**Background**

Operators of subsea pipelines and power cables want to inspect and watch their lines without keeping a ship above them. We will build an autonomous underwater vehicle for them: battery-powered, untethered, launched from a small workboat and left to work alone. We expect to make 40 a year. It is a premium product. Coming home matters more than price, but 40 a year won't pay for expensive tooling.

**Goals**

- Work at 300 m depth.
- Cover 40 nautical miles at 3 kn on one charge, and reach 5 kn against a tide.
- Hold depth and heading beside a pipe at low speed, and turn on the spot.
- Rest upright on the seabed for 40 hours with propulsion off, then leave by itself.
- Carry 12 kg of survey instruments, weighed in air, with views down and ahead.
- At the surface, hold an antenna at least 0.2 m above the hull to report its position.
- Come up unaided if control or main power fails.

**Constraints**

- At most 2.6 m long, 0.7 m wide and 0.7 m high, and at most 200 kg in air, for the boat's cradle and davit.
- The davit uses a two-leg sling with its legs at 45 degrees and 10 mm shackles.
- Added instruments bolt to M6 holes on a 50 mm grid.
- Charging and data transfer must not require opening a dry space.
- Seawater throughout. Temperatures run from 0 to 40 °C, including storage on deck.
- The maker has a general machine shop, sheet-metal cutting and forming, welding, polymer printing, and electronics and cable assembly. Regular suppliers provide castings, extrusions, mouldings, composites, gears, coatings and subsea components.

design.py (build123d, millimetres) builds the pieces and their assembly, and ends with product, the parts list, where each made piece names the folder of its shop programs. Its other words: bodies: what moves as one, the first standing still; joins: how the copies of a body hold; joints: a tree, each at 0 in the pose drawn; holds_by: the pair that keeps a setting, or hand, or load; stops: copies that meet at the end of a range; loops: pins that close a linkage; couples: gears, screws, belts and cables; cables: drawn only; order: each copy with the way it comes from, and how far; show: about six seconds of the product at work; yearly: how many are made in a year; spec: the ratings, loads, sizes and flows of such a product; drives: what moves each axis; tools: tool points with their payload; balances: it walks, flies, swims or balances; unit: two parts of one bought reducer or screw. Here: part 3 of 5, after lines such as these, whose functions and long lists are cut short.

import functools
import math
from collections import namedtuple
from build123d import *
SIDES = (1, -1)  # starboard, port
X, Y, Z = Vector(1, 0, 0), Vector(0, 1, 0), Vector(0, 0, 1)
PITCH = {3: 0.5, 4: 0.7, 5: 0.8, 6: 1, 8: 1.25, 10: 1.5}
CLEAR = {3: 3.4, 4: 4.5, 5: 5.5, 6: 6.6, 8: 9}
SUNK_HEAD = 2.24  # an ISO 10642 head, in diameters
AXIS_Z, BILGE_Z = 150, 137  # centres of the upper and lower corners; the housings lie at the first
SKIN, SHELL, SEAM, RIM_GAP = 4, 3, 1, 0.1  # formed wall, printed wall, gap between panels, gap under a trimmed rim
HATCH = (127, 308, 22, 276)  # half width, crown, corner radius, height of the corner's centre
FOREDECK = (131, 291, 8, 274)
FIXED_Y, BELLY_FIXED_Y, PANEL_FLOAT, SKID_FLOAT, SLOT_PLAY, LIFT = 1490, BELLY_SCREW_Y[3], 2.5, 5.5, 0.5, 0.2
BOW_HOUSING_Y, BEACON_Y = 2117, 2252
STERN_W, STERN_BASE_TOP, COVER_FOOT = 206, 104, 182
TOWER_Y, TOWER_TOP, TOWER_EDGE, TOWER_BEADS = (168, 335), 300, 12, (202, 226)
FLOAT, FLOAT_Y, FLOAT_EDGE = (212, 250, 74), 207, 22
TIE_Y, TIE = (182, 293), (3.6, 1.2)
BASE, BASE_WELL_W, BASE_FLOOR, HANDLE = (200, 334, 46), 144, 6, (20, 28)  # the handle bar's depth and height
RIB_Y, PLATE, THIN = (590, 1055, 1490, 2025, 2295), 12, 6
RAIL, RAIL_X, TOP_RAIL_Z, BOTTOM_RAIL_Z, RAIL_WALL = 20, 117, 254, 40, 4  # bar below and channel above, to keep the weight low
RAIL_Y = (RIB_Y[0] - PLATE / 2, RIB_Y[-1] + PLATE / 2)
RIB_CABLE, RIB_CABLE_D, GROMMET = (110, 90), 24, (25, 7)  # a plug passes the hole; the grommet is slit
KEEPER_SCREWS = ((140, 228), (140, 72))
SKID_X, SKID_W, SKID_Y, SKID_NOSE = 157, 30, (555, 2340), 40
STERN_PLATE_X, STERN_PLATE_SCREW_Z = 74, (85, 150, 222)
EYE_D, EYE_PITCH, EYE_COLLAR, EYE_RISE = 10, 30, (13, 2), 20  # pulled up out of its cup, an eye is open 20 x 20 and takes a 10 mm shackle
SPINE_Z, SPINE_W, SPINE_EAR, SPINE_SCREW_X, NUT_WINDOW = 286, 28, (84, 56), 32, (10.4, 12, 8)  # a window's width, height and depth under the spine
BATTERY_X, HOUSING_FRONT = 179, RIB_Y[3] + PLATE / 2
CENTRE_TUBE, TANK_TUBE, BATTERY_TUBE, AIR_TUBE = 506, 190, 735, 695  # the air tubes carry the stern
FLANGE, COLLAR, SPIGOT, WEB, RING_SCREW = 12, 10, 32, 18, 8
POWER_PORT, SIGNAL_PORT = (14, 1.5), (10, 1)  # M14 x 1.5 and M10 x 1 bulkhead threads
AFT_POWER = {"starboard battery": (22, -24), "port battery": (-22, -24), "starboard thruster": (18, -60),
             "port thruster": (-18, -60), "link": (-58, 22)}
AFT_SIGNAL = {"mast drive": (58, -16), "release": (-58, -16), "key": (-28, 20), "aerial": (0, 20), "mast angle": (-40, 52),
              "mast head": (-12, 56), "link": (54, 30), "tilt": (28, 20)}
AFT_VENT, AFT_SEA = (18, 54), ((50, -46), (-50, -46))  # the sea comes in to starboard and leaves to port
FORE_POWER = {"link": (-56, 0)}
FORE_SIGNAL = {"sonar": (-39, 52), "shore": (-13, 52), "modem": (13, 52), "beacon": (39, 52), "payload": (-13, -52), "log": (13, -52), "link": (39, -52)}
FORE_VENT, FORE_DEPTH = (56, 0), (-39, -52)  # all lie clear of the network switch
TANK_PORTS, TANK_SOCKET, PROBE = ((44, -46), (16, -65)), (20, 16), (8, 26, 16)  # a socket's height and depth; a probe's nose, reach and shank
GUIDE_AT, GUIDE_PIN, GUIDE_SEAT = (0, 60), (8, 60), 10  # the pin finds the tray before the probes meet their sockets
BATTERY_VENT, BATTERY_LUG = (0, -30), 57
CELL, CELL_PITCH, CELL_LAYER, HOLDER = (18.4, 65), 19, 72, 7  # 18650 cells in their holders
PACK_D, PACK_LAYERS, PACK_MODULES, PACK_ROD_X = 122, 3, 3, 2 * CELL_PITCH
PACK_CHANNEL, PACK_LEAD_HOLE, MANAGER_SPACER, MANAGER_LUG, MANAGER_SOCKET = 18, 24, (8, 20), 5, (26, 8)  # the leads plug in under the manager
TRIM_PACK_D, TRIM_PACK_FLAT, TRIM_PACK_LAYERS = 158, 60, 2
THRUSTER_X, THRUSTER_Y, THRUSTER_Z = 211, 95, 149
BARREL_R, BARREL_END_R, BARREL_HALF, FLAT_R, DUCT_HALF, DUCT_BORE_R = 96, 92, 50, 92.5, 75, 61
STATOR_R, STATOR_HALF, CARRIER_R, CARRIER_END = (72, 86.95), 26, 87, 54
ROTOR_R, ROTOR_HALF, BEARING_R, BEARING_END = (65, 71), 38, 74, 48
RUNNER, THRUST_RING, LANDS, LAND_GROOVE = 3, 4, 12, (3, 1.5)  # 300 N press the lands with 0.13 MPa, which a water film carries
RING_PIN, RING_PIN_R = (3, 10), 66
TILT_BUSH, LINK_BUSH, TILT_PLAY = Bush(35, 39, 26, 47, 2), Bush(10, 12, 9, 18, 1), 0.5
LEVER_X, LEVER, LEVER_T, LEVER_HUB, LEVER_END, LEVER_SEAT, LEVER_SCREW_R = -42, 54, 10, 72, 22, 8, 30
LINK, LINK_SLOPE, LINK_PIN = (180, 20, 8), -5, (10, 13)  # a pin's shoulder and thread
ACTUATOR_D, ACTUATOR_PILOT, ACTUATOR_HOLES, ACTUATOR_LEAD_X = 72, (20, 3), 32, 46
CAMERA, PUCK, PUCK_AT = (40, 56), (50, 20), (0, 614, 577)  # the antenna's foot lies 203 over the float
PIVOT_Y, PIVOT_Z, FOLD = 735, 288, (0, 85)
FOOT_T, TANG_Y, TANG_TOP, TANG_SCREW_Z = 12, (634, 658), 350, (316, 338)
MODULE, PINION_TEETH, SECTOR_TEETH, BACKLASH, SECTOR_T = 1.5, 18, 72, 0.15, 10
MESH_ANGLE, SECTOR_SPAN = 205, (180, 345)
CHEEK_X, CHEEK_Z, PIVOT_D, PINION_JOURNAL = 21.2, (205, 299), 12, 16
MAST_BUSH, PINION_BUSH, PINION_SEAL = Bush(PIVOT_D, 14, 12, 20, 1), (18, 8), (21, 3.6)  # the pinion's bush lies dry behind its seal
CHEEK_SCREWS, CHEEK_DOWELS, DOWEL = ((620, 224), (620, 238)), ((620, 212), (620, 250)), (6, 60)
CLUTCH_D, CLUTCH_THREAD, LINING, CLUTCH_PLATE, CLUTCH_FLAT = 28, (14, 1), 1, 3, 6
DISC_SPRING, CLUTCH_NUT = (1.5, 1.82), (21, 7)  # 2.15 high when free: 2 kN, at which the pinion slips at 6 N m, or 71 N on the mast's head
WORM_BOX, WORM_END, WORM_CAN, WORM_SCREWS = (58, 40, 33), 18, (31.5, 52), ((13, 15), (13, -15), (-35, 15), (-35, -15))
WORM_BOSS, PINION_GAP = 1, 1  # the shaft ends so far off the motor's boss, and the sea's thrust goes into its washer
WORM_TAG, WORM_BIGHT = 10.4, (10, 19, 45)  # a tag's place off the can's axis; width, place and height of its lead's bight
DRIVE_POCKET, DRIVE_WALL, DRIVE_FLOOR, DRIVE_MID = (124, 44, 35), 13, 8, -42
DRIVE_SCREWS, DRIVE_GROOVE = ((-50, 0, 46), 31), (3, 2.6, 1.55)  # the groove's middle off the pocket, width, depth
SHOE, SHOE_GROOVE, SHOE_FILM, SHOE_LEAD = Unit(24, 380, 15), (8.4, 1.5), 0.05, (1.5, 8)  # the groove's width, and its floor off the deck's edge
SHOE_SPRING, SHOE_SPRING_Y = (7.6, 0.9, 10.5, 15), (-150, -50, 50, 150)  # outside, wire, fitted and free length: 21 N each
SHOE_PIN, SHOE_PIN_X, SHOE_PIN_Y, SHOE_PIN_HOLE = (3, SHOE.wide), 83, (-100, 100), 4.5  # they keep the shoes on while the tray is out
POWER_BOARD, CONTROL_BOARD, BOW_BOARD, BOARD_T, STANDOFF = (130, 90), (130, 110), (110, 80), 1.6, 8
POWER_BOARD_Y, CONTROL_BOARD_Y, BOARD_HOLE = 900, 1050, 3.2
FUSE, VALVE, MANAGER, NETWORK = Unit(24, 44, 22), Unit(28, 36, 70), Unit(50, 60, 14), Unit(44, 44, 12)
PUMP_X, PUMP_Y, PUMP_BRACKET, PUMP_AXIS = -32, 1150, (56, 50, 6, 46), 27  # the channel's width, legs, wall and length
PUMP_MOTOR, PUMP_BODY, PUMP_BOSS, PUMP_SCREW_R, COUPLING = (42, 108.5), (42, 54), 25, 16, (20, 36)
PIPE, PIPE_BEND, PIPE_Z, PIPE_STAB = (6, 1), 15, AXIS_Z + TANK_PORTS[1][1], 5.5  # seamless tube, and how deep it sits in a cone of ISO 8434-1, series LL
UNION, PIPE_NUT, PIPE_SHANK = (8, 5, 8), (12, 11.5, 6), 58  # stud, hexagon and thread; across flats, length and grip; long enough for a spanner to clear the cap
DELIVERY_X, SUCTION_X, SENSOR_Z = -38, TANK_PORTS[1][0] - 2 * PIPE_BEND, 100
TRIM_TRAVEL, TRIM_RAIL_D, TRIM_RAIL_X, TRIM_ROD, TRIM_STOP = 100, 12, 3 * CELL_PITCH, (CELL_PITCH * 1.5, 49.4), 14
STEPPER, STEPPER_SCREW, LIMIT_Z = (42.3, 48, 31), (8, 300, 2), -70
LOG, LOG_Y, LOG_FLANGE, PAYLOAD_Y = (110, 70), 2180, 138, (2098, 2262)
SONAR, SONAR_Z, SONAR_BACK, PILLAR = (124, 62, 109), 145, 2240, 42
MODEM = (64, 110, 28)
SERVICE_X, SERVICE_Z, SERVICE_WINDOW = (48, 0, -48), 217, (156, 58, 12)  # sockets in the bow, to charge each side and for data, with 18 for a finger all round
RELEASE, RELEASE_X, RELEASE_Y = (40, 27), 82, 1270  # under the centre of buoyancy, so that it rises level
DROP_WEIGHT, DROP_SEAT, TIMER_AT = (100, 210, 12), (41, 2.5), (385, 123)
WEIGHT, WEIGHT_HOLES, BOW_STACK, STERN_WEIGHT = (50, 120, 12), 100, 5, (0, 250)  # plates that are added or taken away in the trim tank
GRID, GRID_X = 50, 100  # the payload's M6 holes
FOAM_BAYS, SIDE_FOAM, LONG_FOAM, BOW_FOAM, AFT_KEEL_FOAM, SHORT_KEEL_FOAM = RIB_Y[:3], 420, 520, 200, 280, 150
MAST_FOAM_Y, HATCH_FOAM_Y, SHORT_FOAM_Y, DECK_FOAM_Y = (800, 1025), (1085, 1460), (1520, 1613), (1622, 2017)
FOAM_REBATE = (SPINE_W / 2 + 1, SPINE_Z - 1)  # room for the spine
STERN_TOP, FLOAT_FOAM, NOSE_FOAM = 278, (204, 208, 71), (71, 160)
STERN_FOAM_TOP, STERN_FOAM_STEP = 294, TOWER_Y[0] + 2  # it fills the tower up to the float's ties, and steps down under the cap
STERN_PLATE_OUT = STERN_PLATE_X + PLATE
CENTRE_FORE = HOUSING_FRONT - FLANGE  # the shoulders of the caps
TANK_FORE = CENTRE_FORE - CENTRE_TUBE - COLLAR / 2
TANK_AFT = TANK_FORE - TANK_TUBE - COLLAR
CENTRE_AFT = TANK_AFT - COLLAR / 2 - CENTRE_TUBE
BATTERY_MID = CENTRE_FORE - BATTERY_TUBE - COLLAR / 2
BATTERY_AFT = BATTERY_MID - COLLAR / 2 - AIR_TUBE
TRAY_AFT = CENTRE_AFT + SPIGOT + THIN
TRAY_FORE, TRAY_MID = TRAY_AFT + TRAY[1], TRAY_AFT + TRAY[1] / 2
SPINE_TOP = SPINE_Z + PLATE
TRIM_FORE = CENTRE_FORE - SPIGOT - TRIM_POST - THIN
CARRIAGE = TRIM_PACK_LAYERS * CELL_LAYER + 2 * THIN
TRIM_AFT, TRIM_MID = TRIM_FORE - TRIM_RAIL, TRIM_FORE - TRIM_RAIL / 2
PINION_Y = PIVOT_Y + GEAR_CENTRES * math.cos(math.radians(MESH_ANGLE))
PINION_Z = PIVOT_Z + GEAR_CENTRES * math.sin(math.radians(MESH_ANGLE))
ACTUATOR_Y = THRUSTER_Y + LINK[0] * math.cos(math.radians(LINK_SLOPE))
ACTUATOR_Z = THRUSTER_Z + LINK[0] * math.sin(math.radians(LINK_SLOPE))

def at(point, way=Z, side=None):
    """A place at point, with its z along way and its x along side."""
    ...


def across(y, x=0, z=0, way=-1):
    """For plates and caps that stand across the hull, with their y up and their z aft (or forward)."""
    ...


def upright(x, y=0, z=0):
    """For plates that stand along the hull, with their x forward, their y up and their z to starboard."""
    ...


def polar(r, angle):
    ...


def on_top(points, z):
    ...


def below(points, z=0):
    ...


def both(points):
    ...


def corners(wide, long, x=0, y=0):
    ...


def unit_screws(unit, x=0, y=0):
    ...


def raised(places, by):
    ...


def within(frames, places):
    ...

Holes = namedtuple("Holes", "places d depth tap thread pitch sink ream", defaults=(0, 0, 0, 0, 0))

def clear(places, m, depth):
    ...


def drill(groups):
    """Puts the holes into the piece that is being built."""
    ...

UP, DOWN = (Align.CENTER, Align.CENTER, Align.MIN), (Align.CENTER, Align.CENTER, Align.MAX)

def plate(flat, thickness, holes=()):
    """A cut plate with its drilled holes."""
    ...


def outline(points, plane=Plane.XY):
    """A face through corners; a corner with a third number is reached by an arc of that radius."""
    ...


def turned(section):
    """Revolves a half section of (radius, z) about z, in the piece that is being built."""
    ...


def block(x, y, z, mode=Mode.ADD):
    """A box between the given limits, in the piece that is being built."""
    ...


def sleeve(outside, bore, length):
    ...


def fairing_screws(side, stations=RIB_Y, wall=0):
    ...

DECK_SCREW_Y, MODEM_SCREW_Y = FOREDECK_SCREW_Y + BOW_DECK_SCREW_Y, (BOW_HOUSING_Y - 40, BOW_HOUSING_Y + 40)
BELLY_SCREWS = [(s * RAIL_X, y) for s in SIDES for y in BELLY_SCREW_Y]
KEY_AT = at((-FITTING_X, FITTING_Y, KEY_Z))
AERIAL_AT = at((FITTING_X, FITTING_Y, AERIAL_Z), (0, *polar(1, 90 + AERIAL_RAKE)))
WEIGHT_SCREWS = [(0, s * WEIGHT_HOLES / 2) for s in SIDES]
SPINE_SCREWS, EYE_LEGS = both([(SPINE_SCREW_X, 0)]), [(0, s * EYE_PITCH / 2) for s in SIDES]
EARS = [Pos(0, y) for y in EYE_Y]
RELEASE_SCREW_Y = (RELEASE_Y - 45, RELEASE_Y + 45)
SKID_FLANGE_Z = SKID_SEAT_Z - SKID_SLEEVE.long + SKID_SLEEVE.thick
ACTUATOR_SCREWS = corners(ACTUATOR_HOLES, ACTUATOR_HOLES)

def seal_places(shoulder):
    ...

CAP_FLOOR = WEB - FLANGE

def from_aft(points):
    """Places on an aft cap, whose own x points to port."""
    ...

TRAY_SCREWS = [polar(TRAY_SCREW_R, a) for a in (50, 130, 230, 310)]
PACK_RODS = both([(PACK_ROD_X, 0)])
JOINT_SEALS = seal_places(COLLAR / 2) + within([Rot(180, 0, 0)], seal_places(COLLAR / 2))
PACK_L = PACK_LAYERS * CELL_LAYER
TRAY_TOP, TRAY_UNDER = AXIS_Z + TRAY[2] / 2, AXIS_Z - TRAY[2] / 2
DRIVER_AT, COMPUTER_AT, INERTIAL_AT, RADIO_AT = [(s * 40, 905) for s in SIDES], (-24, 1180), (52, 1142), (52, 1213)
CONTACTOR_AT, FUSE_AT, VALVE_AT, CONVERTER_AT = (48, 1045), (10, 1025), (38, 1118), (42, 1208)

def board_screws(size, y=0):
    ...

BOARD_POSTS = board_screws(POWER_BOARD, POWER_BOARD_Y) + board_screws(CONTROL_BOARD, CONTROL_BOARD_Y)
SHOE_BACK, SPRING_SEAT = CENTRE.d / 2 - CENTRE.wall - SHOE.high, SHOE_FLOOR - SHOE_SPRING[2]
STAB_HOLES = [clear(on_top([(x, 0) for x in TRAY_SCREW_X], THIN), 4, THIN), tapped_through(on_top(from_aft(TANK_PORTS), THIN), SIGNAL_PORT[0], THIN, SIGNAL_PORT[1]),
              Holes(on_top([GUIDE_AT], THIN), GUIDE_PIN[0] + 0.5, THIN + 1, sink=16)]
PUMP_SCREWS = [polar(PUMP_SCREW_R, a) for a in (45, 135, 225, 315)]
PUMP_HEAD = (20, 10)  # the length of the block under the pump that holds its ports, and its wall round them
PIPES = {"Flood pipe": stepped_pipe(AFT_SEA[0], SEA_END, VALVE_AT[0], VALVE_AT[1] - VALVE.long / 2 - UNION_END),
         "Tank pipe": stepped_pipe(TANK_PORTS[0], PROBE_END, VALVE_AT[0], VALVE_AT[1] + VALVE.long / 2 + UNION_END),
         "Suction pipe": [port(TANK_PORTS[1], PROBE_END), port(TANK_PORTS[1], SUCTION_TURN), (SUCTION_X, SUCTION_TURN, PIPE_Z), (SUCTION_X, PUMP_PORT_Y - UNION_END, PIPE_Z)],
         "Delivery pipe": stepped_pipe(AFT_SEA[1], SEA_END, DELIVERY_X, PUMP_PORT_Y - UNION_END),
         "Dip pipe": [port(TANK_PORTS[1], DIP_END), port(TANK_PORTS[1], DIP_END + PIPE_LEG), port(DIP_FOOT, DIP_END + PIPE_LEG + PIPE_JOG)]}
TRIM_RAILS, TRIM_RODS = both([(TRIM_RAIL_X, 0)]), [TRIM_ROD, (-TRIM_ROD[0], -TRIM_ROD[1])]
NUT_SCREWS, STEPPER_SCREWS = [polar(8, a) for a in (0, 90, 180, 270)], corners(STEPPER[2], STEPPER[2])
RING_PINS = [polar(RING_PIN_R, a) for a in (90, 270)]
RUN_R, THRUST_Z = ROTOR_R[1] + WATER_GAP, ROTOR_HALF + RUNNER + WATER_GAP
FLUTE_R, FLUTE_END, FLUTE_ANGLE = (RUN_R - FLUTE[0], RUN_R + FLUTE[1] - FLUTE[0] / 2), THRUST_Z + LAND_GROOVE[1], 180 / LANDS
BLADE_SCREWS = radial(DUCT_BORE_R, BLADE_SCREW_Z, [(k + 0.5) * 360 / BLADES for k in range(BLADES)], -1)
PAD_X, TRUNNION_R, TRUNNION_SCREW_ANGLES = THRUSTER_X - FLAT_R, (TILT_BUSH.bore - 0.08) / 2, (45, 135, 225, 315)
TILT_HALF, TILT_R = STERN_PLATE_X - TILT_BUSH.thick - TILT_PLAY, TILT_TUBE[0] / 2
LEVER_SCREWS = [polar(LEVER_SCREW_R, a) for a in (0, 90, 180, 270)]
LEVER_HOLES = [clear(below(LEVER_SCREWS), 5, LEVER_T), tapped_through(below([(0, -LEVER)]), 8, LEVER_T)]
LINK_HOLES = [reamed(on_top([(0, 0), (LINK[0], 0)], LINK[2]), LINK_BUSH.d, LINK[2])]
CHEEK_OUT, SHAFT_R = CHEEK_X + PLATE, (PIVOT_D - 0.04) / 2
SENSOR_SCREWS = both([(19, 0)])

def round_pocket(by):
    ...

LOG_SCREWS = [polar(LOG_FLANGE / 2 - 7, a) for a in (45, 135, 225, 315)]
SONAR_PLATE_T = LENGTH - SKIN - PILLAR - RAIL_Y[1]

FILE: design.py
SONAR_SCREWS = corners(SONAR[0] + 18, 40, 0, SONAR_Z)
SERVICE_SOCKETS = [(x, SERVICE_Z) for x in SERVICE_X]


def sonar_flat():
    with BuildSketch() as flat:
        with Locations((0, AXIS_Z)):
            RectangleRounded(2 * KEEPER_SCREWS[0][0] + 22, KEEPER_SCREWS[0][1] - KEEPER_SCREWS[1][1] + 22, 10)
        with Locations((0, SONAR_Z)):
            RectangleRounded(SONAR[0] + 1, SONAR[1] + 1, 10, mode=Mode.SUBTRACT)
        with Locations(*both(KEEPER_SCREWS), *SONAR_SCREWS):
            Circle(CLEAR[5] / 2, mode=Mode.SUBTRACT)
        with Locations(*SERVICE_SOCKETS):
            Circle(POWER_PORT[0] / 2 + 0.25, mode=Mode.SUBTRACT)
    return flat.sketch


def make_sonar_plate():
    return plate(sonar_flat(), SONAR_PLATE_T)


RELEASE_SCREWS = [(RAIL_X - RELEASE_X, y - RELEASE_Y) for y in RELEASE_SCREW_Y]
RELEASE_HOLES = [clear(on_top(RELEASE_SCREWS, THIN), 5, THIN), clear(on_top([(0, 0)], THIN), 6, THIN)]


def release_flat():
    edge, end = RELEASE_SCREWS[1][0] + RAIL / 2, RELEASE_SCREWS[1][1] + RAIL / 2
    with BuildSketch() as flat:
        add(outline([(-18, -18), (edge - RAIL, -end), (edge, -end), (edge, end), (edge - RAIL, end), (-18, 18)]))
        fillet(flat.vertices(), 4)
    return flat.sketch


def make_release_plate():
    return plate(release_flat(), THIN, RELEASE_HOLES)


def weight_flat():
    with BuildSketch() as flat:
        RectangleRounded(*DROP_WEIGHT[:2], 20)
    return flat.sketch


def make_drop_weight():
    return plate(weight_flat(), DROP_WEIGHT[2], [Holes(on_top([(0, 0)], DROP_WEIGHT[2]), *DROP_SEAT)])


WEIGHT_BORES = [clear(on_top(WEIGHT_SCREWS, WEIGHT[2]), 6, WEIGHT[2])]


def trim_weight_flat():
    with BuildSketch() as flat:
        RectangleRounded(*WEIGHT[:2], 6)
    return flat.sketch


def make_trim_weight():
    return plate(trim_weight_flat(), WEIGHT[2], WEIGHT_BORES)


def saddle_section(edge, ridge):
    """Half of the room between the top rails, from the centre housing up to a deck."""
    inner = RAIL_X - RAIL / 2
    return [(0.5, ridge), (55, ridge - 2), (inner, edge), (inner, 158), (102, 158), (97, 183), (86, 205), (69, 226), (48, 240), (25, 249), (0.5, 252)]


HATCH_FOAM_SECTION, DECK_FOAM_SECTION = saddle_section(292, 302), saddle_section(279, 285)
BOW_FOAM_SECTION = [(108, 253), (149, 253), (226, 219), (165, 222), (131, 206), (108, 173)]  # it leaves the slits open
FOAM_FLANK = [(204, 231), (232, 213), (252, 185), (259, 158), (259, 140), (251, 140), (250, 170), (233, 199), (213, 214), (189, 222)]  # between fairing and battery housing
SIDE_FOAM_SECTION = [*BOW_FOAM_SECTION[:2], *FOAM_FLANK, *BOW_FOAM_SECTION[3:]]
BILGE_FOAM_SECTION = [(128, 42), (140, 42), (200, 52), (236, 94), (179, 73), (134, 89), (128, 89)]
KEEL_FOAM_SECTION = [(24, 41), (104, 41), (104, 122), (88, 96), (62, 67), (24, 49)]
RAISED_KEEL_SECTION = [(104, KEEL_FOAM_SECTION[-1][1]), *KEEL_FOAM_SECTION[2:]]  # over the release lead
NOSE_FOAM_SECTION = [polar(NOSE_FOAM[0], a) for a in range(-135, 136, 30)]  # it comes out through the fore rib, with the sonar plate
STERN_FOAM_SECTION = [(10, 196), (250, 172), (330, 172), (328, STERN_FOAM_TOP), (42, STERN_FOAM_TOP), (10, 262)]  # y and z, over the tilt drive
TAIL_FOAM_SECTION = [(340, 170), (480, 170), (480, 278), (340, 242)]  # y and z, under the aft deck


def foam(section, length):
    with BuildPart() as part:
        extrude(outline(section), length, dir=Z)
    return part.part


def make_mast_foam():
    return foam(HATCH_FOAM_SECTION, MAST_FOAM_Y[1] - MAST_FOAM_Y[0])


def make_hatch_foam():
    long = HATCH_FOAM_Y[1] - HATCH_FOAM_Y[0]
    with BuildPart() as part:
        add(foam(HATCH_FOAM_SECTION, long))
        block((0, FOAM_REBATE[0]), (FOAM_REBATE[1], HATCH[1]), (0, long), Mode.SUBTRACT)
    return part.part


def make_deck_foam():
    return foam(DECK_FOAM_SECTION, DECK_FOAM_Y[1] - DECK_FOAM_Y[0])


def make_short_deck_foam():
    return foam(DECK_FOAM_SECTION, SHORT_FOAM_Y[1] - SHORT_FOAM_Y[0])


def make_keel_foam():
    return foam(KEEL_FOAM_SECTION, LONG_FOAM)


def make_aft_keel_foam():
    return foam(RAISED_KEEL_SECTION, AFT_KEEL_FOAM)


def make_short_keel_foam():
    return foam(RAISED_KEEL_SECTION, SHORT_KEEL_FOAM)


def make_nose_foam():
    return foam(NOSE_FOAM_SECTION, NOSE_FOAM[1])


def make_bow_foam():
    return foam(BOW_FOAM_SECTION, BOW_FOAM)


def make_side_foam():
    return foam(SIDE_FOAM_SECTION, SIDE_FOAM)


def make_long_side_foam():
    return foam(SIDE_FOAM_SECTION, LONG_FOAM)


def make_bilge_foam():
    return foam(BILGE_FOAM_SECTION, SIDE_FOAM)


def make_tail_foam():
    return foam(TAIL_FOAM_SECTION, 2 * STERN_PLATE_X)


def make_stern_foam():
    with BuildPart() as part:
        add(foam(STERN_FOAM_SECTION, 2 * STERN_PLATE_X))
        block((0, STERN_FOAM_STEP), (STERN_TOP, TOWER_TOP), (0, 2 * STERN_PLATE_X), Mode.SUBTRACT)
    return part.part


def make_float_foam():
    half, high, bevel = FLOAT_FOAM[0] / 2, FLOAT_FOAM[2], 18
    return foam([(-half, 0), (half, 0), (half, high - bevel), (half - bevel, high), (bevel - half, high), (-half, high - bevel)], FLOAT_FOAM[1])


def board(size):
    with BuildPart() as part:
        Box(*size, BOARD_T, align=UP)
        with Locations(*on_top(board_screws(size), BOARD_T)):
            Hole(BOARD_HOLE / 2)
    return part.part


def make_power_board():
    return board(POWER_BOARD)


def make_control_board():
    return board(CONTROL_BOARD)


def make_bow_board():
    return board(BOW_BOARD)


# ======== Bought parts

KEY_SIZE = {3: 2.5, 4: 3, 5: 4, 6: 5}
CAP_HEAD = {3: 5.5, 4: 7, 5: 8.5, 6: 10}


def hexagon(across_flats, z0, z1, mode=Mode.ADD):
    """A hexagon along z, in the piece that is being built."""
    extrude(outline([polar(across_flats / math.sqrt(3), 60 * k) for k in range(6)], Plane.XY.offset(z0)), z1 - z0, dir=Z, mode=mode)


def screw(standard, d, length):
    r, tip = d / 2, 0.6 * PITCH[d]
    head = {"ISO4762": [(r, 0), (CAP_HEAD[d] / 2, 0), (CAP_HEAD[d] / 2, 0.9 * d), (CAP_HEAD[d] / 2 - 0.1 * d, d)],
            "ISO7380": [(r, 0), (0.95 * d, 0), (0.95 * d, 0.08 * d), (0.38 * d, 0.55 * d, -0.95 * d)],
            "ISO10642": [(r, r - SUNK_HEAD * r), (SUNK_HEAD * r, 0)], "ISO4026": [(r, 0)], "ROD": [(r, 0)]}[standard]
    top = head[-1][1]
    with BuildPart() as part:
        turned([(0, -length), (r - tip, -length), (r, tip - length), *head, (0, top)])
        if standard != "ROD":
            hexagon({"ISO4762": KEY_SIZE[d], "ISO4026": r}.get(standard, 0.6 * d), top - 0.4 * d, top, Mode.SUBTRACT)
    return part.part


def nut(d, across_flats, high, collar=0):
    with BuildPart() as part:
        hexagon(across_flats, 0, high)
        Cylinder(0.47 * across_flats, high + collar, align=UP)
        Cylinder(d / 2, high + collar, align=UP, mode=Mode.SUBTRACT)
    return part.part


def o_ring(bore, cord):
    with BuildPart() as part:
        Torus((bore + cord) / 2, cord / 2)
    return part.part


def pin(d, length, end=0.2):
    with BuildPart() as part:
        Cylinder(d / 2, length, align=UP)
        chamfer(part.edges().filter_by(GeomType.CIRCLE), end)
    return part.part


def round_part(section):
    with BuildPart() as part:
        turned(section)
    return part.part


def bush(size):
    r, out, end = size.bore / 2, size.d / 2, size.thick - size.long
    return round_part([(r, size.thick), (size.flange / 2, size.thick), (size.flange / 2, 0), (out, 0), (out, end + 0.8), (out - 0.45, end), (r, end)])


def shoulder_screw():
    r, (shoulder, long) = LINK_BUSH.bore / 2 - 0.02, LINK_PIN
    with BuildPart() as part:
        turned([(0, -long), (3.25, -long), (4, 0.75 - long), (4, 0), (r, 0), (r, shoulder), (8, shoulder), (8, shoulder + 7), (0, shoulder + 7)])
        hexagon(5, shoulder + 3, shoulder + 7, Mode.SUBTRACT)
    return part.part


def disc_spring():
    r, (thick, high) = CLUTCH_THREAD[0] / 2 + 0.1, DISC_SPRING
    return round_part([(CLUTCH_D / 2, 0), (CLUTCH_D / 2, thick), (r, high), (r, high - thick)])


def standoff(d, across_flats, high, stud, depth):
    with BuildPart() as part:
        hexagon(across_flats, 0, high)
        Cylinder(d / 2, stud, align=DOWN)
        with Locations((0, 0, high)):
            Hole(d / 2, depth)
    return part.part


EYE_NUT, SPINE_NUT = (16, 8.4, 3), (10, 5.2, 1.8)  # across flats, height, collar
EYE_NUT_Z = -PLATE - EYE_RISE
EYE_LEG = EYE_NUT[1] + EYE_NUT[2] + 2.6 - EYE_NUT_Z


def eye_bolt():
    """A U-bolt, which lies on its collars."""
    r, (collar, high) = EYE_D / 2, EYE_COLLAR
    with BuildPart() as part:
        with BuildSketch(Plane.XY.offset(high)):
            with Locations(EYE_LEGS[0]):
                Circle(r)
        revolve(axis=Axis((0, 0, high), X), revolution_arc=180)
        with Locations(*EYE_LEGS):
            Cylinder(collar / 2, high, align=UP)
            Cylinder(r, EYE_LEG, align=DOWN)
        chamfer(part.edges().group_by(Axis.Z)[0], 0.9)
    return part.part


def fitting(d, shank, top, hexagon_high=7):
    """A part that seals in a tapped port with an O-ring under its hexagon."""
    with BuildPart() as part:
        turned([(0, -shank), (d / 2, -shank), (d / 2, hexagon_high), *top, (0, top[-1][1])])
        hexagon(d + 5, 0, hexagon_high)
    return part.part


SHANK, NOSE, POWER_PLUG, SIGNAL_PLUG, GLAND, GLAND_SHANK = WEB + 4, (9, 19), 54, 42, 18, 12


def socket(d):
    return fitting(d, SHANK, [(d / 2 + 1, 7), (d / 2 + 1, NOSE[1])])


def plug(d, length):
    return round_part([(0, NOSE[1]), (d / 2 + 1, NOSE[1]), (d / 2 + 1, NOSE[0]), (d / 2 + 4, NOSE[0]), (d / 2 + 4, length - 20), (d / 2 + 1, length - 18),
                       (d / 2 - 0.5, length), (0, length)])


WATERWAY, CONE = 4, (PIPE[0] + 0.1, PIPE_STAB)


def piped(body, end, top):
    """A fitting with a waterway right through it, and the seat for a pipe at its lower end."""
    with BuildPart() as part:
        add(body)
        drill([Holes(below([(0, 0)], -end), *size) for size in (CONE, (WATERWAY, end + top + 1))])
    return part.part


def sea_fitting():
    return piped(fitting(SIGNAL_PORT[0], PIPE_SHANK, [(7, 7), (7, 22), (5, 24)]), PIPE_SHANK, 24)


def tank_socket():
    with BuildPart() as part:
        add(piped(fitting(SIGNAL_PORT[0], PIPE_SHANK, [(7, 7), (7, TANK_SOCKET[0])]), PIPE_SHANK, TANK_SOCKET[0]))
        drill([Holes(on_top([(0, 0)], TANK_SOCKET[0]), PROBE[0] + 0.1, TANK_SOCKET[1], sink=12)])
    return part.part


def tank_probe():
    r, reach, shank = PROBE[0] / 2, *PROBE[1:]
    return piped(fitting(SIGNAL_PORT[0], shank, [(r, 7), (r, reach - 2), (r - 1, reach)]), shank, reach)


def union():
    """Its stud points to -z, and the pipe comes from +z."""
    stud, high, threaded = UNION
    with BuildPart() as part:
        turned([(WATERWAY / 2, -stud), (SIGNAL_PORT[0] / 2, -stud), (SIGNAL_PORT[0] / 2, high + threaded), (WATERWAY / 2, high + threaded)])
        add(nut(WATERWAY, 14, high))
        drill([Holes(on_top([(0, 0)], high + threaded), *CONE)])
    return part.part


def pipe_nut():
    """With its cutting ring. The fitting ends at z = 0, and the pipe leaves toward +z."""
    flats, long, grip = PIPE_NUT
    with BuildPart() as part:
        hexagon(flats, -grip, long - grip)
        Cylinder(PIPE[0] / 2, 2 * long, mode=Mode.SUBTRACT)
        drill([Holes(below([(0, 0)], -grip), SIGNAL_PORT[0], grip + 1.5)])
    return part.part


LUG = 3


def unit(size, lug=LUG):
    """A cased unit with a fixing lug at each end."""
    with BuildPart() as part:
        Box(*size, align=UP)
        fillet(part.edges().filter_by(Axis.Z), 3)
        with BuildSketch():
            SlotOverall(size.long + 24, 12, rotation=90)
            with Locations(*unit_screws(size)):
                Circle(CLEAR[4] / 2, mode=Mode.SUBTRACT)
        extrude(amount=lug)
    return part.part


def battery_manager():
    with BuildPart() as part:
        add(unit(MANAGER, MANAGER_LUG))
        Box(MANAGER_SOCKET[0], *MANAGER_SOCKET, align=DOWN)
    return part.part


PORT_DEPTH = UNION[0] + 2
VALVE_PORTS = [at((0, s * VALVE.long / 2, TRAY_UNDER - PIPE_Z), Y * s) for s in SIDES]
GAUGE_PORT = at((-VALVE.wide / 2, 0, TRAY_UNDER - SENSOR_Z), -X)  # on the tank's side of the seat


def flood_valve():
    with BuildPart() as part:
        add(unit(VALVE))
        with Locations(*VALVE_PORTS, GAUGE_PORT):
            Hole(SIGNAL_PORT[0] / 2, PORT_DEPTH)
    return part.part


def cell_places(rows, reach, taken):
    grid = [((i + j % 2 / 2) * CELL_PITCH, j * CELL_PITCH * math.sqrt(3) / 2) for j in range(-rows, rows + 1) for i in range(-4, 5)]
    return [p for p in grid if math.hypot(*p) < reach and all(math.dist(p, q) > 1 for q in taken)]


def pack(d, layers, cells, holes, flat=None):
    """Layers of cells between their holders."""
    with BuildPart() as part:
        for k in range(layers + 1):
            with Locations((0, 0, k * CELL_LAYER)):
                Cylinder(d / 2, 2 * HOLDER)
        with Locations(*cells):
            Cylinder(CELL[0] / 2, layers * CELL_LAYER, align=UP)
        block((-d, d), (-d, flat or d), (0, layers * CELL_LAYER), Mode.INTERSECT)
        for points, bore in holes:
            with Locations(*points):
                Cylinder(bore / 2, layers * CELL_LAYER, align=UP, mode=Mode.SUBTRACT)
    return part.part


def battery_module():
    return pack(PACK_D, PACK_LAYERS, cell_places(3, 51, [(0, 0), *PACK_RODS]), [([(0, 0)], PACK_CHANNEL), (PACK_RODS, CLEAR[5])])


def trim_module():
    cells = cell_places(3, 69, [(0, 0), *TRIM_RAILS, *corners(2 * TRIM_ROD[0], 2 * TRIM_ROD[1])])
    return pack(TRIM_PACK_D - 1, TRIM_PACK_LAYERS, cells, [([(0, 0), *TRIM_RAILS], 16), (TRIM_RODS, CLEAR[5])], TRIM_PACK_FLAT)


def stator():
    return round_part([(r, s * STATOR_HALF) for s in SIDES for r in STATOR_R[::s]])


ROTOR_THREAD = (ROTOR_R[0] - DUCT_BORE_R, ROTOR_R[1] - DUCT_BORE_R - 1.5)


def rotor():
    with BuildPart() as part:
        turned([(r, s * ROTOR_HALF) for s in SIDES for r in ROTOR_R[::s]])
        with Locations(*BLADE_SCREWS):
            Hole(2, ROTOR_THREAD[1])
    return part.part


def thrust_ring():
    with BuildPart() as part:  # each land falls 0.02 toward its grooves
        add(sleeve(2 * RUN_R - 0.2, 2 * DUCT_BORE_R, THRUST_RING))
        with PolarLocations(RING_PIN_R, LANDS, FLUTE_ANGLE):
            Box(20, *LAND_GROOVE, align=UP, mode=Mode.SUBTRACT)
        with Locations(*on_top(RING_PINS, THRUST_RING)):
            Hole(RING_PIN[0] / 2 + 0.25, THRUST_RING / 2)
    return part.part


OUTPUT_FACE = STERN_PLATE_X - LEVER_X
ACTUATOR_CASE = OUTPUT_FACE - LEVER_SEAT - 2


def actuator_case():
    with BuildPart() as part:
        turned([(0, 0), (28, 0), (28, 3), (ACTUATOR_D / 2, 3), (ACTUATOR_D / 2, ACTUATOR_CASE), (0, ACTUATOR_CASE)])
        Cylinder(ACTUATOR_PILOT[0] / 2, ACTUATOR_PILOT[1], align=DOWN)
        with Locations(at((0, 0, STERN_PLATE_X - ACTUATOR_LEAD_X), X)):
            Cylinder(6, ACTUATOR_D / 2 + STUB, align=UP)
        with Locations((0, 0, ACTUATOR_CASE)):
            Hole(15.05, 30)
        with Locations(*below(ACTUATOR_SCREWS)):
            Hole(2.5, 10)
    return part.part


def actuator_output():
    with BuildPart() as part:
        turned([(0, -39.8), (15, -39.8), (15, -LEVER_SEAT), (LEVER_HUB / 2, -LEVER_SEAT), (LEVER_HUB / 2, 0), (TILT_R, 0), (TILT_R, 4.5), (TILT_R - 0.5, 5), (0, 5)])
        with Locations(*LEVER_SCREWS):
            Hole(2.5, LEVER_SEAT)
    return part.part


def motor_shaft(back, out, flat):
    """An 8 mm shaft with its flat toward +x."""
    with BuildPart() as part:
        turned([(0, -back), (4, -back), (4, out - 0.4), (3.6, out), (0, out)])
        block((3, 5), (-5, 5), (out - flat, out), Mode.SUBTRACT)
    return part.part


def worm_motor():
    (long, wide, high), (d, can) = WORM_BOX, WORM_CAN
    with BuildPart() as part:
        block((WORM_END - long, WORM_END), (-wide / 2, wide / 2), (-high, 0))
        fillet(part.edges().filter_by(Axis.Z), 3)
        Cylinder(6.5, WORM_BOSS, align=UP)
        with Locations(at((WORM_END - long, 0, -high / 2), -X)):
            Cylinder(d / 2, can, align=UP)
            with Locations((-WORM_TAG, 0), (WORM_TAG, 0)):
                Box(0.5, 2.8, can + 8, align=UP)  # tags
        Cylinder(4.05, 2 * high, mode=Mode.SUBTRACT)
        with Locations(*WORM_SCREWS):
            Hole(2, 6)
    return part.part


def gear_motor():
    d, long = PUMP_MOTOR
    with BuildPart() as part:
        turned([(4.1, 2.5), (PUMP_BOSS / 2 - 0.05, 2.5), (PUMP_BOSS / 2 - 0.05, 0), (d / 2, 0), (d / 2, -41), (d / 2 - 0.4, -41.5), (d / 2 - 0.1, -42),
                (d / 2 - 0.1, 1 - long), (d / 2 - 1, -long), (6.7, -long), (6.7, -long - 2), (0, -long - 2), (0, -8), (4.1, -8)])
        with Locations(*both([(13.8, 0)])):
            with Locations((0, 0, -long)):
                Box(0.5, 3.8, 6, align=DOWN)  # tags
        with Locations(*PUMP_SCREWS):
            Hole(2, 8)
    return part.part


PUMP_PORTS = [at((x - PUMP_X, PIPE_Z - TRAY_UNDER + PUMP_AXIS, PUMP_HEAD[0] - PUMP_BODY[1])) for x in (SUCTION_X, DELIVERY_X)]


def pump():
    d, long = PUMP_BODY
    with BuildPart() as part:
        turned([(4.1, 2.5), (PUMP_BOSS / 2 - 0.05, 2.5), (PUMP_BOSS / 2 - 0.05, 0), (d / 2, 0), (d / 2, -long), (0, -long), (0, -8), (4.1, -8)])
        suction, delivery = (p.position for p in PUMP_PORTS)
        block((delivery.X - PUMP_HEAD[1], suction.X + PUMP_HEAD[1]), (suction.Y - PUMP_HEAD[1], 4 - d / 2), (-long, suction.Z))
        with Locations(*PUMP_PORTS):
            Hole(SIGNAL_PORT[0] / 2, PORT_DEPTH)
        with Locations(*PUMP_SCREWS):
            Hole(CLEAR[4] / 2, long)
    return part.part


def stepper():
    side, long, _ = STEPPER
    with BuildPart() as part:
        Box(side, side, long, align=DOWN)
        chamfer(part.edges().filter_by(Axis.Z), 4.5)
        Cylinder(11, 2, align=UP)
        Cylinder(4.1, 14, mode=Mode.SUBTRACT)
        with Locations(*STEPPER_SCREWS):
            Hole(1.5, 4.5)
    return part.part


def lead_screw():
    r, long = STEPPER_SCREW[0] / 2, STEPPER_SCREW[1]
    return round_part([(0, -6.8), (r, -6.8), (r, long - 0.8), (r - 0.8, long), (0, long)])


NUT_FLANGE = 3.5


def lead_nut():
    with BuildPart() as part:
        turned([(4.05, -10), (5.1, -10), (5.1, 0), (11, 0), (11, NUT_FLANGE), (5.1, NUT_FLANGE), (5.1, 5), (4.05, 5)])
        with Locations(*on_top(NUT_SCREWS, NUT_FLANGE)):
            Hole(1.75, NUT_FLANGE)
    return part.part


LIMIT_SWITCH, ANGLE_SENSOR = (11, 9), (24, 14)  # the switch's reach in front of its plate and behind it


def angle_sensor():
    with BuildPart() as part:
        with BuildSketch():
            SlotOverall(2 * SENSOR_SCREWS[0][0] + 12, 14)
            with Locations(*SENSOR_SCREWS):
                Circle(CLEAR[4] / 2, mode=Mode.SUBTRACT)
        extrude(amount=LUG)
        Cylinder(ANGLE_SENSOR[0] / 2, ANGLE_SENSOR[1], align=UP)
    return part.part


def cover_seal():
    with BuildPart() as part:
        with BuildSketch():
            RectangleRounded(*round_pocket(DRIVE_GROOVE[0] + 1))
            RectangleRounded(*round_pocket(DRIVE_GROOVE[0] - 1), mode=Mode.SUBTRACT)
        extrude(amount=1, both=True)
        fillet(part.edges().filter_by(Axis.Z, reverse=True), 0.95)
    return part.part


def camera():
    r, long = CAMERA[0] / 2, CAMERA[1]
    return round_part([(0, -long), (r, -long), (r, 0), (r - 5, 0), (r - 5, -1), (0, -1)])


LOG_FACE, LOG_LEAD, LOG_FLANGE_T, STUB = 30, 26, 4, 12  # from the seat down to the face and up to the lead; a moulded cable stub


def doppler_log():
    r, flange = LOG[0] / 2, LOG_FLANGE / 2
    with BuildPart() as part:
        turned([(0, -LOG_FACE), (r - 3, -LOG_FACE), (r, 3 - LOG_FACE), (r, 0), (flange, 0), (flange, LOG_FLANGE_T), (r, LOG_FLANGE_T), (r, LOG[1] - LOG_FACE),
                (0, LOG[1] - LOG_FACE)])
        with Locations(*below([polar(28, 45 + 90 * k) for k in range(4)], -LOG_FACE)):
            Hole(17, 1.5)  # four transducers
        with Locations(at((0, 0, LOG_LEAD), -Y)):
            Cylinder(6, r + STUB, align=UP)
        with Locations(*on_top(LOG_SCREWS, LOG_FLANGE_T)):
            Hole(CLEAR[5] / 2, LOG_FLANGE_T)
    return part.part


SONAR_LUGS, SONAR_REAR = [(x, z - SONAR_Z) for x, z in SONAR_SCREWS], RAIL_Y[1] - SONAR_BACK


def sonar():
    with BuildPart() as part:
        with BuildSketch(Plane.XY.offset(-SONAR_REAR)):
            RectangleRounded(*SONAR[:2], 10)
        extrude(amount=SONAR[2])
        Box(SONAR[0] + 32, 54, 10, align=DOWN)
        Cylinder(6, SONAR_REAR + STUB, align=DOWN)
        with Locations(*SONAR_LUGS):
            Hole(2.5, 10)
    return part.part


MODEM_LUGS = [(0, y - BOW_HOUSING_Y) for y in MODEM_SCREW_Y]


def modem():
    with BuildPart() as part:
        with BuildSketch():
            SlotOverall(MODEM[1], MODEM[0], rotation=90)
        extrude(amount=MODEM[2])
        fillet(part.edges().group_by(Axis.Z)[-1], 6)
        Cylinder(6, STUB, align=DOWN)
        with Locations(*below(MODEM_LUGS)):
            Hole(2, 9)
    return part.part


BEACON, BEACON_STUD = (32, 36, 92), 18  # across, top of its base, top of its dome


def beacon_base():
    r = BEACON[0] / 2
    return round_part([(0, -BEACON_STUD), (6, -BEACON_STUD), (6, 0), (r, 0), (r, BEACON[1]), (0, BEACON[1])])


def beacon_dome():
    r, (foot, top) = BEACON[0] / 2, BEACON[1:]
    return round_part([(r - 3, foot), (r, foot), (r, top - r), (0, top, -r), (0, top - 3), (r - 3, top - r, r - 3)])


def beacon_lamp():
    return round_part([(0, BEACON[1]), (6, BEACON[1]), (6, BEACON[1] + 30), (4, BEACON[1] + 32), (0, BEACON[1] + 32)])


AERIAL, DECK_STUD = (20, 15, 167), 26  # foot, rod, length
DECK_PORT, DECK_PLUG = (12, 1), (14, 7, 22)  # each deck unit's stud is an M12 x 1 socket; its plug's width, grip and length


def deck_plug():
    r, grip, long = DECK_PLUG[0] / 2, *DECK_PLUG[1:]
    return round_part([(0, 0), (DECK_PORT[0] / 2, 0), (DECK_PORT[0] / 2, -grip), (r, -grip), (r, long / 2), (r - 3, long), (0, long)])


def aerial():
    foot, rod, long = AERIAL[0] / 2, AERIAL[1] / 2, AERIAL[2]
    return round_part([(0, -DECK_STUD), (6, -DECK_STUD), (6, 0), (foot, 0), (foot, 30), (rod, 45), (rod, long - 7), (0.5, long, -7), (0, long)])


def key_switch():
    return round_part([(0, -DECK_STUD), (6, -DECK_STUD), (6, 0), (11.5, 0), (11.5, 10), (10.5, 11), (6, 11), (6, 4), (0, 4)])


def key():
    with BuildPart() as part:
        turned([(0, 4), (5.9, 4), (5.9, 18), (4.5, 20), (0, 20)])
    return part.part


def release_magnet():
    r, high = RELEASE[0] / 2, RELEASE[1]
    return round_part([(0, -high), (r, -high), (r, 0), (3, 0), (3, -10), (0, -10)])

def cable_tie():
    """Two ties, each locked in the other's head, round the float and under the tower's roof."""
    def loop(by):
        x, top, foot, r = FLOAT[0] / 2 + by, TOWER_TOP + FLOAT[2] + by, TOWER_TOP - SHELL - by, FLOAT_EDGE + by
        slot = STERN_W / 2 - TOWER_EDGE + math.sqrt(TOWER_EDGE ** 2 - (TOWER_EDGE - SHELL) ** 2) + by / 4
        return outline([(r - x, top, r), (x - r, top), (x, top - r, r), (x, TOWER_TOP - 0.7 * by), (slot, foot), (-slot, foot), (-x, TOWER_TOP - 0.7 * by),
                        (-x, top - r)], Plane.XZ.offset(TIE[0] / 2))
    with BuildPart() as part:
        extrude(loop(TIE[1]), TIE[0], dir=Y)
        extrude(loop(0), TIE[0], dir=Y, mode=Mode.SUBTRACT)
        x, z = polar(FLOAT_EDGE + TIE[1] / 2, 50)
        with Locations(at((FLOAT[0] / 2 - FLOAT_EDGE + x, 0, TOWER_TOP + FLOAT[2] - FLOAT_EDGE + z), (x, 0, z)),
                       at((-FLOAT[0] / 2 - TIE[1] / 2, 0, TOWER_TOP + 8), -X)):
            Box(6.4, 6.2, 4.6, align=UP)
    return part.part


# ======== Where each copy stands

HERE = [Location()]
FLIP = Rot(180, 0, 0)


def heads(frames, holes, by=0):
    """The places of screws in the given holes of pieces that stand at frames."""
    return raised(within(frames, holes.places), by)


def on_axis(y, x=0, way=-1):
    return across(y, x, AXIS_Z, way)


def outward(x, y, z):
    return [at((s * x, y, z), X * s) for s in SIDES]


def on_cap(frame, points, side=1):
    return within([frame], below([(side * x, z) for x, z in points], -FLANGE))


RIB_AT = [across(y + PLATE / 2) for y in RIB_Y]
AFT_CAP, FORE_CAP = on_axis(CENTRE_AFT, way=1), on_axis(CENTRE_FORE)
BULKHEADS = [on_axis(TANK_AFT, way=1), on_axis(TANK_FORE)]
BATTERY_CAPS = [p for s in SIDES for p in (on_axis(BATTERY_AFT, s * BATTERY_X, 1), on_axis(CENTRE_FORE, s * BATTERY_X))]
COUPLERS = [on_axis(BATTERY_MID, s * BATTERY_X) for s in SIDES]
AIR_CAPS, PACK_CAPS = BATTERY_CAPS[0::2], BATTERY_CAPS[1::2]
PACK_DISCS = raised(PACK_CAPS, SPIGOT + PACK_MODULES * PACK_L)
PODS = [at((s * THRUSTER_X, THRUSTER_Y, THRUSTER_Z), Y, X * s) for s in SIDES]
POD_ENDS = within(PODS, [Location(), FLIP])
BRACKETS, TRUNNIONS, TILT_AT = outward(STERN_PLATE_OUT, THRUSTER_Y, THRUSTER_Z), outward(PAD_X, THRUSTER_Y, THRUSTER_Z), upright(0, THRUSTER_Y, THRUSTER_Z)
ACTUATOR_AT = at((STERN_PLATE_X, ACTUATOR_Y, ACTUATOR_Z), -X)
LEVERS = raised([TILT_AT, upright(0, ACTUATOR_Y, ACTUATOR_Z)], LEVER_X - LEVER_T)
LINK_AT = LEVERS[0] * Pos(0, -LEVER, TILT_PLAY - LINK_PIN[0]) * Rot(0, 0, LINK_SLOPE)
KEEPERS = [across(HOUSING_FRONT + THIN), across(HOUSING_FRONT, way=1)]
TRAY_RING, STAB_PLATE, TRIM_FRONT = on_axis(TRAY_AFT), on_axis(TRAY_FORE, way=1), on_axis(TRIM_FORE + THIN, way=1)
SHOES, VALVE_PLACE, BOW_BOARD_AT = outward(0, TRAY_MID, AXIS_Z), below([VALVE_AT], TRAY_UNDER)[0], TRIM_FRONT * Pos(0, 0, STANDOFF)
MANAGERS = raised(PACK_DISCS, THIN + MANAGER_SPACER[1])
PUMP_Z, BOARD_Z = TRAY_UNDER - PUMP_AXIS, TRAY_TOP + STANDOFF
PUMP_AT, PUMP_MOTOR_AT = (at((PUMP_X, PUMP_Y + s * PUMP_BRACKET[0] / 2, PUMP_Z), Y * -s) for s in SIDES)
COUPLING_AT = at((PUMP_X, PUMP_Y, PUMP_Z), Y)
TRIM_ENDS = [on_axis(TRIM_AFT), on_axis(TRIM_FORE + THIN)]  # both with their z aft
CARRIAGES = [on_axis(TRIM_MID - CARRIAGE / 2 + THIN), on_axis(TRIM_MID + CARRIAGE / 2)]
STEPPER_AT = on_axis(TRIM_AFT - THIN, way=1)
PIVOT = upright(0, PIVOT_Y, PIVOT_Z)
PINION = upright(0, PINION_Y, PINION_Z) * Rot(0, 0, (MESH_ANGLE + 180 / PINION_TEETH) % (360 / PINION_TEETH) - 360 / PINION_TEETH)
DRIVE_CHEEK, SENSOR_CHEEK = upright(CHEEK_X, PIVOT_Y, PIVOT_Z), upright(-CHEEK_OUT, PIVOT_Y, PIVOT_Z)
COVER_AT = at((CHEEK_OUT, PINION_Y, PINION_Z + DRIVE_MID), X, Z)
SENSOR_AT = at((-CHEEK_OUT, PIVOT_Y, PIVOT_Z), -X)
PAYLOAD_Z = BOTTOM_RAIL_Z + RAIL
RELEASES = [at((s * RELEASE_X, RELEASE_Y, PAYLOAD_Z), Z, X * s) for s in SIDES]
LOG_AT, SONAR_AT = Pos(0, LOG_Y, PAYLOAD_Z + THIN), across(RAIL_Y[1], 0, SONAR_Z, 1)
BOW_WEIGHTS, STERN_WEIGHTS = on_top(both([(GRID_X, LOG_Y)]), PAYLOAD_Z + THIN), on_top([STERN_WEIGHT], STERN_BASE_TOP - BASE[2] + BASE_FLOOR)
SONAR_FRONT = RAIL_Y[1] + SONAR_PLATE_T
BEACON_AT, EYES = Pos(0, BEACON_Y, FOREDECK[1]), raised(EARS, SPINE_TOP)
POWER_SOCKETS = on_cap(AFT_CAP, AFT_POWER.values(), -1) + on_cap(FORE_CAP, FORE_POWER.values()) + [on_cap(p, [(0, 0)])[0] for p in BATTERY_CAPS]
SIGNAL_SOCKETS = on_cap(AFT_CAP, [place for name, place in AFT_SIGNAL.items() if name != "aerial"], -1) + on_cap(FORE_CAP, FORE_SIGNAL.values())
COAX_SOCKET = on_cap(AFT_CAP, [AFT_SIGNAL["aerial"]], -1)
MODEM_AT = Pos(0, BOW_HOUSING_Y, FOREDECK[1])
KEY_PLUG, MODEM_PLUG, BEACON_PLUG, AERIAL_PLUG = (p * FLIP * Pos(0, 0, long) for p, long in ((KEY_AT, DECK_STUD), (MODEM_AT, STUB), (BEACON_AT, BEACON_STUD), (AERIAL_AT, DECK_STUD)))
LEAK_PROBES = within([on_axis(TRAY_AFT, way=1), TRIM_FRONT], [Pos(0, -86)]) + within(PACK_DISCS, [Pos(0, -58, THIN)])  # at the bottom of each dry room
PORTS_OF_TANK = below(from_aft(TANK_PORTS), -WEB / 2)
PIPE_ENDS = [(name, Vector(points[k]), (Vector(points[j]) - Vector(points[k])).normalized())
             for name, points in PIPES.items() for k, j in ((0, 1), (-1, -2))][:-1]  # the dip pipe's foot is open
PANEL_SLEEVES = raised([p for s in SIDES for p in fairing_screws(s)] + below(BELLY_SCREWS, BOTTOM_RAIL_Z - SKIN), LIFT)


def facing(points, y, way):
    """Places on a plate across the hull, by x and height."""
    return [across(y, x, z, way) for x, z in points]


def about_axis(points, y, way):
    return [on_axis(y, x, way) * Pos(0, z) for x, z in points]


def fore_and_aft(points, aft, fore):
    return about_axis(points, aft, -1) + about_axis(points, fore, 1)


def foam_pair(aft, fore):
    """To starboard, and end for end to port."""
    return [across(fore), across(aft, way=1)]


def foam_bays(ribs, length):
    return [p for y in ribs for p in foam_pair(y + PLATE / 2, y + PLATE / 2 + length)]


def foam_abaft(rib, length):
    return foam_pair(rib - PLATE / 2 - length, rib - PLATE / 2)


AT = {
    # Frame
    "Aft rib": RIB_AT[:1], "Lifting rib": RIB_AT[1:3], "Rib": RIB_AT[3:], "Lifting spine": [Pos(0, 0, SPINE_Z)],
    "Spine nut": [p * Rot(0, 0, 90) for p in within(EARS, below(SPINE_SCREWS, SPINE_Z - NUT_WINDOW[2]))],
    "Skid sleeve": below(both([(SKID_X, y) for y in RIB_Y]), SKID_FLANGE_Z),
    "Top rail": [at((s * RAIL_X, 0, TOP_RAIL_Z), Z, Y) for s in SIDES],
    "Bottom rail": [Pos(s * RAIL_X, 0, BOTTOM_RAIL_Z + RAIL / 2) for s in SIDES],
    "Centre liner": [on_axis(y + PLATE / 2) for y in RIB_Y[1:4]],
    "Battery liner": [on_axis(y + PLATE / 2, s * BATTERY_X) for s in SIDES for y in RIB_Y[:4]],
    "Cable grommet": [p for y in RIB_Y[1:4] for p in facing(both([RIB_CABLE]), y + PLATE / 2, -1)],
    "Keeper": KEEPERS, "Stern plate": [upright(STERN_PLATE_X), upright(-STERN_PLATE_OUT)],
    "Stern base": [Pos(0, 0, STERN_BASE_TOP - BASE[2])], "Starboard skid": [Pos(SKID_X, 0)], "Port skid": [Pos(-SKID_X, 0)],
    # Housings
    "Aft cap": [AFT_CAP], "Fore cap": [FORE_CAP], "Bulkhead": BULKHEADS, "Battery cap": BATTERY_CAPS, "Battery coupler": COUPLERS,
    "Centre tube": [on_axis(CENTRE_AFT + CENTRE_TUBE / 2), on_axis(CENTRE_FORE - CENTRE_TUBE / 2)],
    "Tank tube": [on_axis((TANK_AFT + TANK_FORE) / 2)], "Battery tube": raised(PACK_CAPS, BATTERY_TUBE / 2), "Air tube": raised(AIR_CAPS, AIR_TUBE / 2),
    "Centre seal": within([AFT_CAP, FORE_CAP], seal_places(0)) + within(BULKHEADS, JOINT_SEALS),
    "Battery seal": within(BATTERY_CAPS, seal_places(0)) + within(COUPLERS, JOINT_SEALS),
    "Power socket": POWER_SOCKETS, "Power plug": POWER_SOCKETS, "Signal socket": SIGNAL_SOCKETS, "Signal plug": SIGNAL_SOCKETS,
    "Vent": on_cap(AFT_CAP, [AFT_VENT], -1) + on_cap(FORE_CAP, [FORE_VENT]) + [on_cap(p, [BATTERY_VENT])[0] for p in BATTERY_CAPS],
    "Sea fitting": on_cap(AFT_CAP, AFT_SEA, -1), "Depth sensor": on_cap(FORE_CAP, [FORE_DEPTH]), "Coax socket": COAX_SOCKET, "Coax plug": COAX_SOCKET,
    "Tank fitting": within(BULKHEADS[:1], PORTS_OF_TANK), "Tank plug": within(BULKHEADS[1:], PORTS_OF_TANK),
    "Guide pin": within(BULKHEADS[:1], below([GUIDE_AT], GUIDE_SEAT - WEB / 2)), "Leak probe": LEAK_PROBES,
    "Battery module": within(PACK_CAPS, [Pos(0, 0, SPIGOT + k * PACK_L) for k in range(PACK_MODULES)]),
    "Pack disc": PACK_DISCS, "Pack grommet": PACK_DISCS, "Battery manager": MANAGERS, "Pack nut": within(PACK_DISCS, on_top(PACK_RODS, THIN)),
    "Manager spacer": within(PACK_DISCS, on_top(unit_screws(MANAGER), THIN)),
    # Electronics tray
    "Tray deck": [Pos(0, 0, TRAY_UNDER)], "Tray ring": [TRAY_RING], "Standoff": on_top(BOARD_POSTS, TRAY_TOP) + within([TRIM_FRONT], on_top(board_screws(BOW_BOARD), 0)),
    "Heat shoe": SHOES, "Shoe spring": within(SHOES, on_top([(y, 0) for y in SHOE_SPRING_Y], SPRING_SEAT)),
    "Shoe pin": below(both([(SHOE_PIN_X, TRAY_MID + y) for y in SHOE_PIN_Y]), AXIS_Z + SHOE.wide / 2),
    **dict.fromkeys(PIPES, HERE), "Pipe nut": [at(end + way * PIPE_STAB, way) for _, end, way in PIPE_ENDS],
    "Pipe union": within([VALVE_PLACE], VALVE_PORTS) + within([PUMP_AT], PUMP_PORTS),
    "Stab plate": [STAB_PLATE], "Tank probe": heads([STAB_PLATE], STAB_HOLES[1]), "Tank sensor": [VALVE_PLACE * GAUGE_PORT],
    "Converter": below([CONVERTER_AT], TRAY_UNDER), "Radio": on_top([RADIO_AT], TRAY_TOP),
    "Power board": [Pos(0, POWER_BOARD_Y, BOARD_Z)], "Control board": [Pos(0, CONTROL_BOARD_Y, BOARD_Z)],
    "Computer": on_top([COMPUTER_AT], TRAY_TOP), "Inertial unit": on_top([INERTIAL_AT], TRAY_TOP), "Thruster driver": below(DRIVER_AT, TRAY_UNDER),
    "Contactor": below([CONTACTOR_AT], TRAY_UNDER), "Fuse": below([FUSE_AT], TRAY_UNDER), "Flood valve": [VALVE_PLACE],
    "Pump bracket": below([(PUMP_X, PUMP_Y)], TRAY_UNDER), "Pump coupling": [COUPLING_AT],
    "Pump motor": [PUMP_MOTOR_AT], "Pump motor shaft": [PUMP_MOTOR_AT], "Pump": [PUMP_AT], "Pump shaft": [PUMP_AT],
    # Trim slide
    "Trim end plate": TRIM_ENDS, "Carriage plate": CARRIAGES, "Trim rail": about_axis(TRIM_RAILS, TRIM_MID, 1),
    "Trim stop": fore_and_aft(TRIM_RAILS, TRIM_AFT + TRIM_STOP, TRIM_FORE - TRIM_STOP),
    "Carriage bush": fore_and_aft(TRIM_RAILS, TRIM_MID - CARRIAGE / 2, TRIM_MID + CARRIAGE / 2),
    "Trim module": raised(CARRIAGES[1:], THIN), "Carriage nut": fore_and_aft(TRIM_RODS, TRIM_MID - CARRIAGE / 2, TRIM_MID + CARRIAGE / 2),
    "Stepper": [STEPPER_AT], "Lead screw": [STEPPER_AT], "Lead nut": raised(CARRIAGES[:1], THIN),
    "Limit switch": fore_and_aft([(0, LIMIT_Z)], TRIM_AFT + LIMIT_SWITCH[0], TRIM_FORE - LIMIT_SWITCH[0]),
    "Limit nut": fore_and_aft([(0, LIMIT_Z)], TRIM_AFT - THIN, TRIM_FORE + THIN), "Trim post": within([FORE_CAP], on_top(TRAY_SCREWS, SPIGOT)),
    "Bow board": [BOW_BOARD_AT], "Network switch": raised([FORE_CAP], CAP_FLOOR),
    # Thrusters
    "Pod bracket": BRACKETS, "Thruster barrel": PODS, "Stator": PODS, "Rotor": PODS, "Starboard propeller": PODS[:1], "Port propeller": PODS[1:],
    "Bearing carrier": POD_ENDS, "Bearing ring": POD_ENDS, "Nozzle ring": POD_ENDS,
    "Ring pin": within(POD_ENDS, below(RING_PINS, CARRIER_END - 0.1)), "Thrust runner": raised(POD_ENDS, ROTOR_HALF), "Thrust ring": raised(POD_ENDS, THRUST_Z),
    # Tilt
    "Trunnion": TRUNNIONS, "Tilt tube": [TILT_AT], "Tilt bush": outward(-STERN_PLATE_X, THRUSTER_Y, THRUSTER_Z)[::-1], "Tilt lever": LEVERS,
    "Tilt link": [LINK_AT], "Link bush": heads([LINK_AT], LINK_HOLES[0]), "Link pin": heads(LEVERS, LEVER_HOLES[1]),
    "Tilt actuator": [ACTUATOR_AT], "Tilt actuator output": raised([ACTUATOR_AT], OUTPUT_FACE),
    # Mast
    "Drive cheek": [DRIVE_CHEEK], "Sensor cheek": [SENSOR_CHEEK], "Pivot shaft": [PIVOT], "Pinion shaft": [PINION],
    "Mast foot": raised([PIVOT], -FOOT_T / 2), "Mast sector": raised([PIVOT], FOOT_T / 2), "Mast body": HERE, "Mast face": HERE,
    "Mast bush": [at((CHEEK_X, PIVOT_Y, PIVOT_Z), -X), at((-CHEEK_X, PIVOT_Y, PIVOT_Z), X), at((-CHEEK_X, PINION_Y, PINION_Z), X)],
    "Cheek block": raised([PIVOT], -CHEEK_X), "Cheek dowel": [upright(-DOWEL[1] / 2, y, z) for y, z in CHEEK_DOWELS],
    "Pivot spacer": raised([PIVOT], FOOT_T / 2 + SECTOR_T), "Thrust washer": raised([PINION], CHEEK_X - MAST_BUSH.thick),
    "Pinion seal": raised([PINION], CHEEK_X), "Pinion bush": raised([PINION], CHEEK_X + PINION_SEAL[1]),
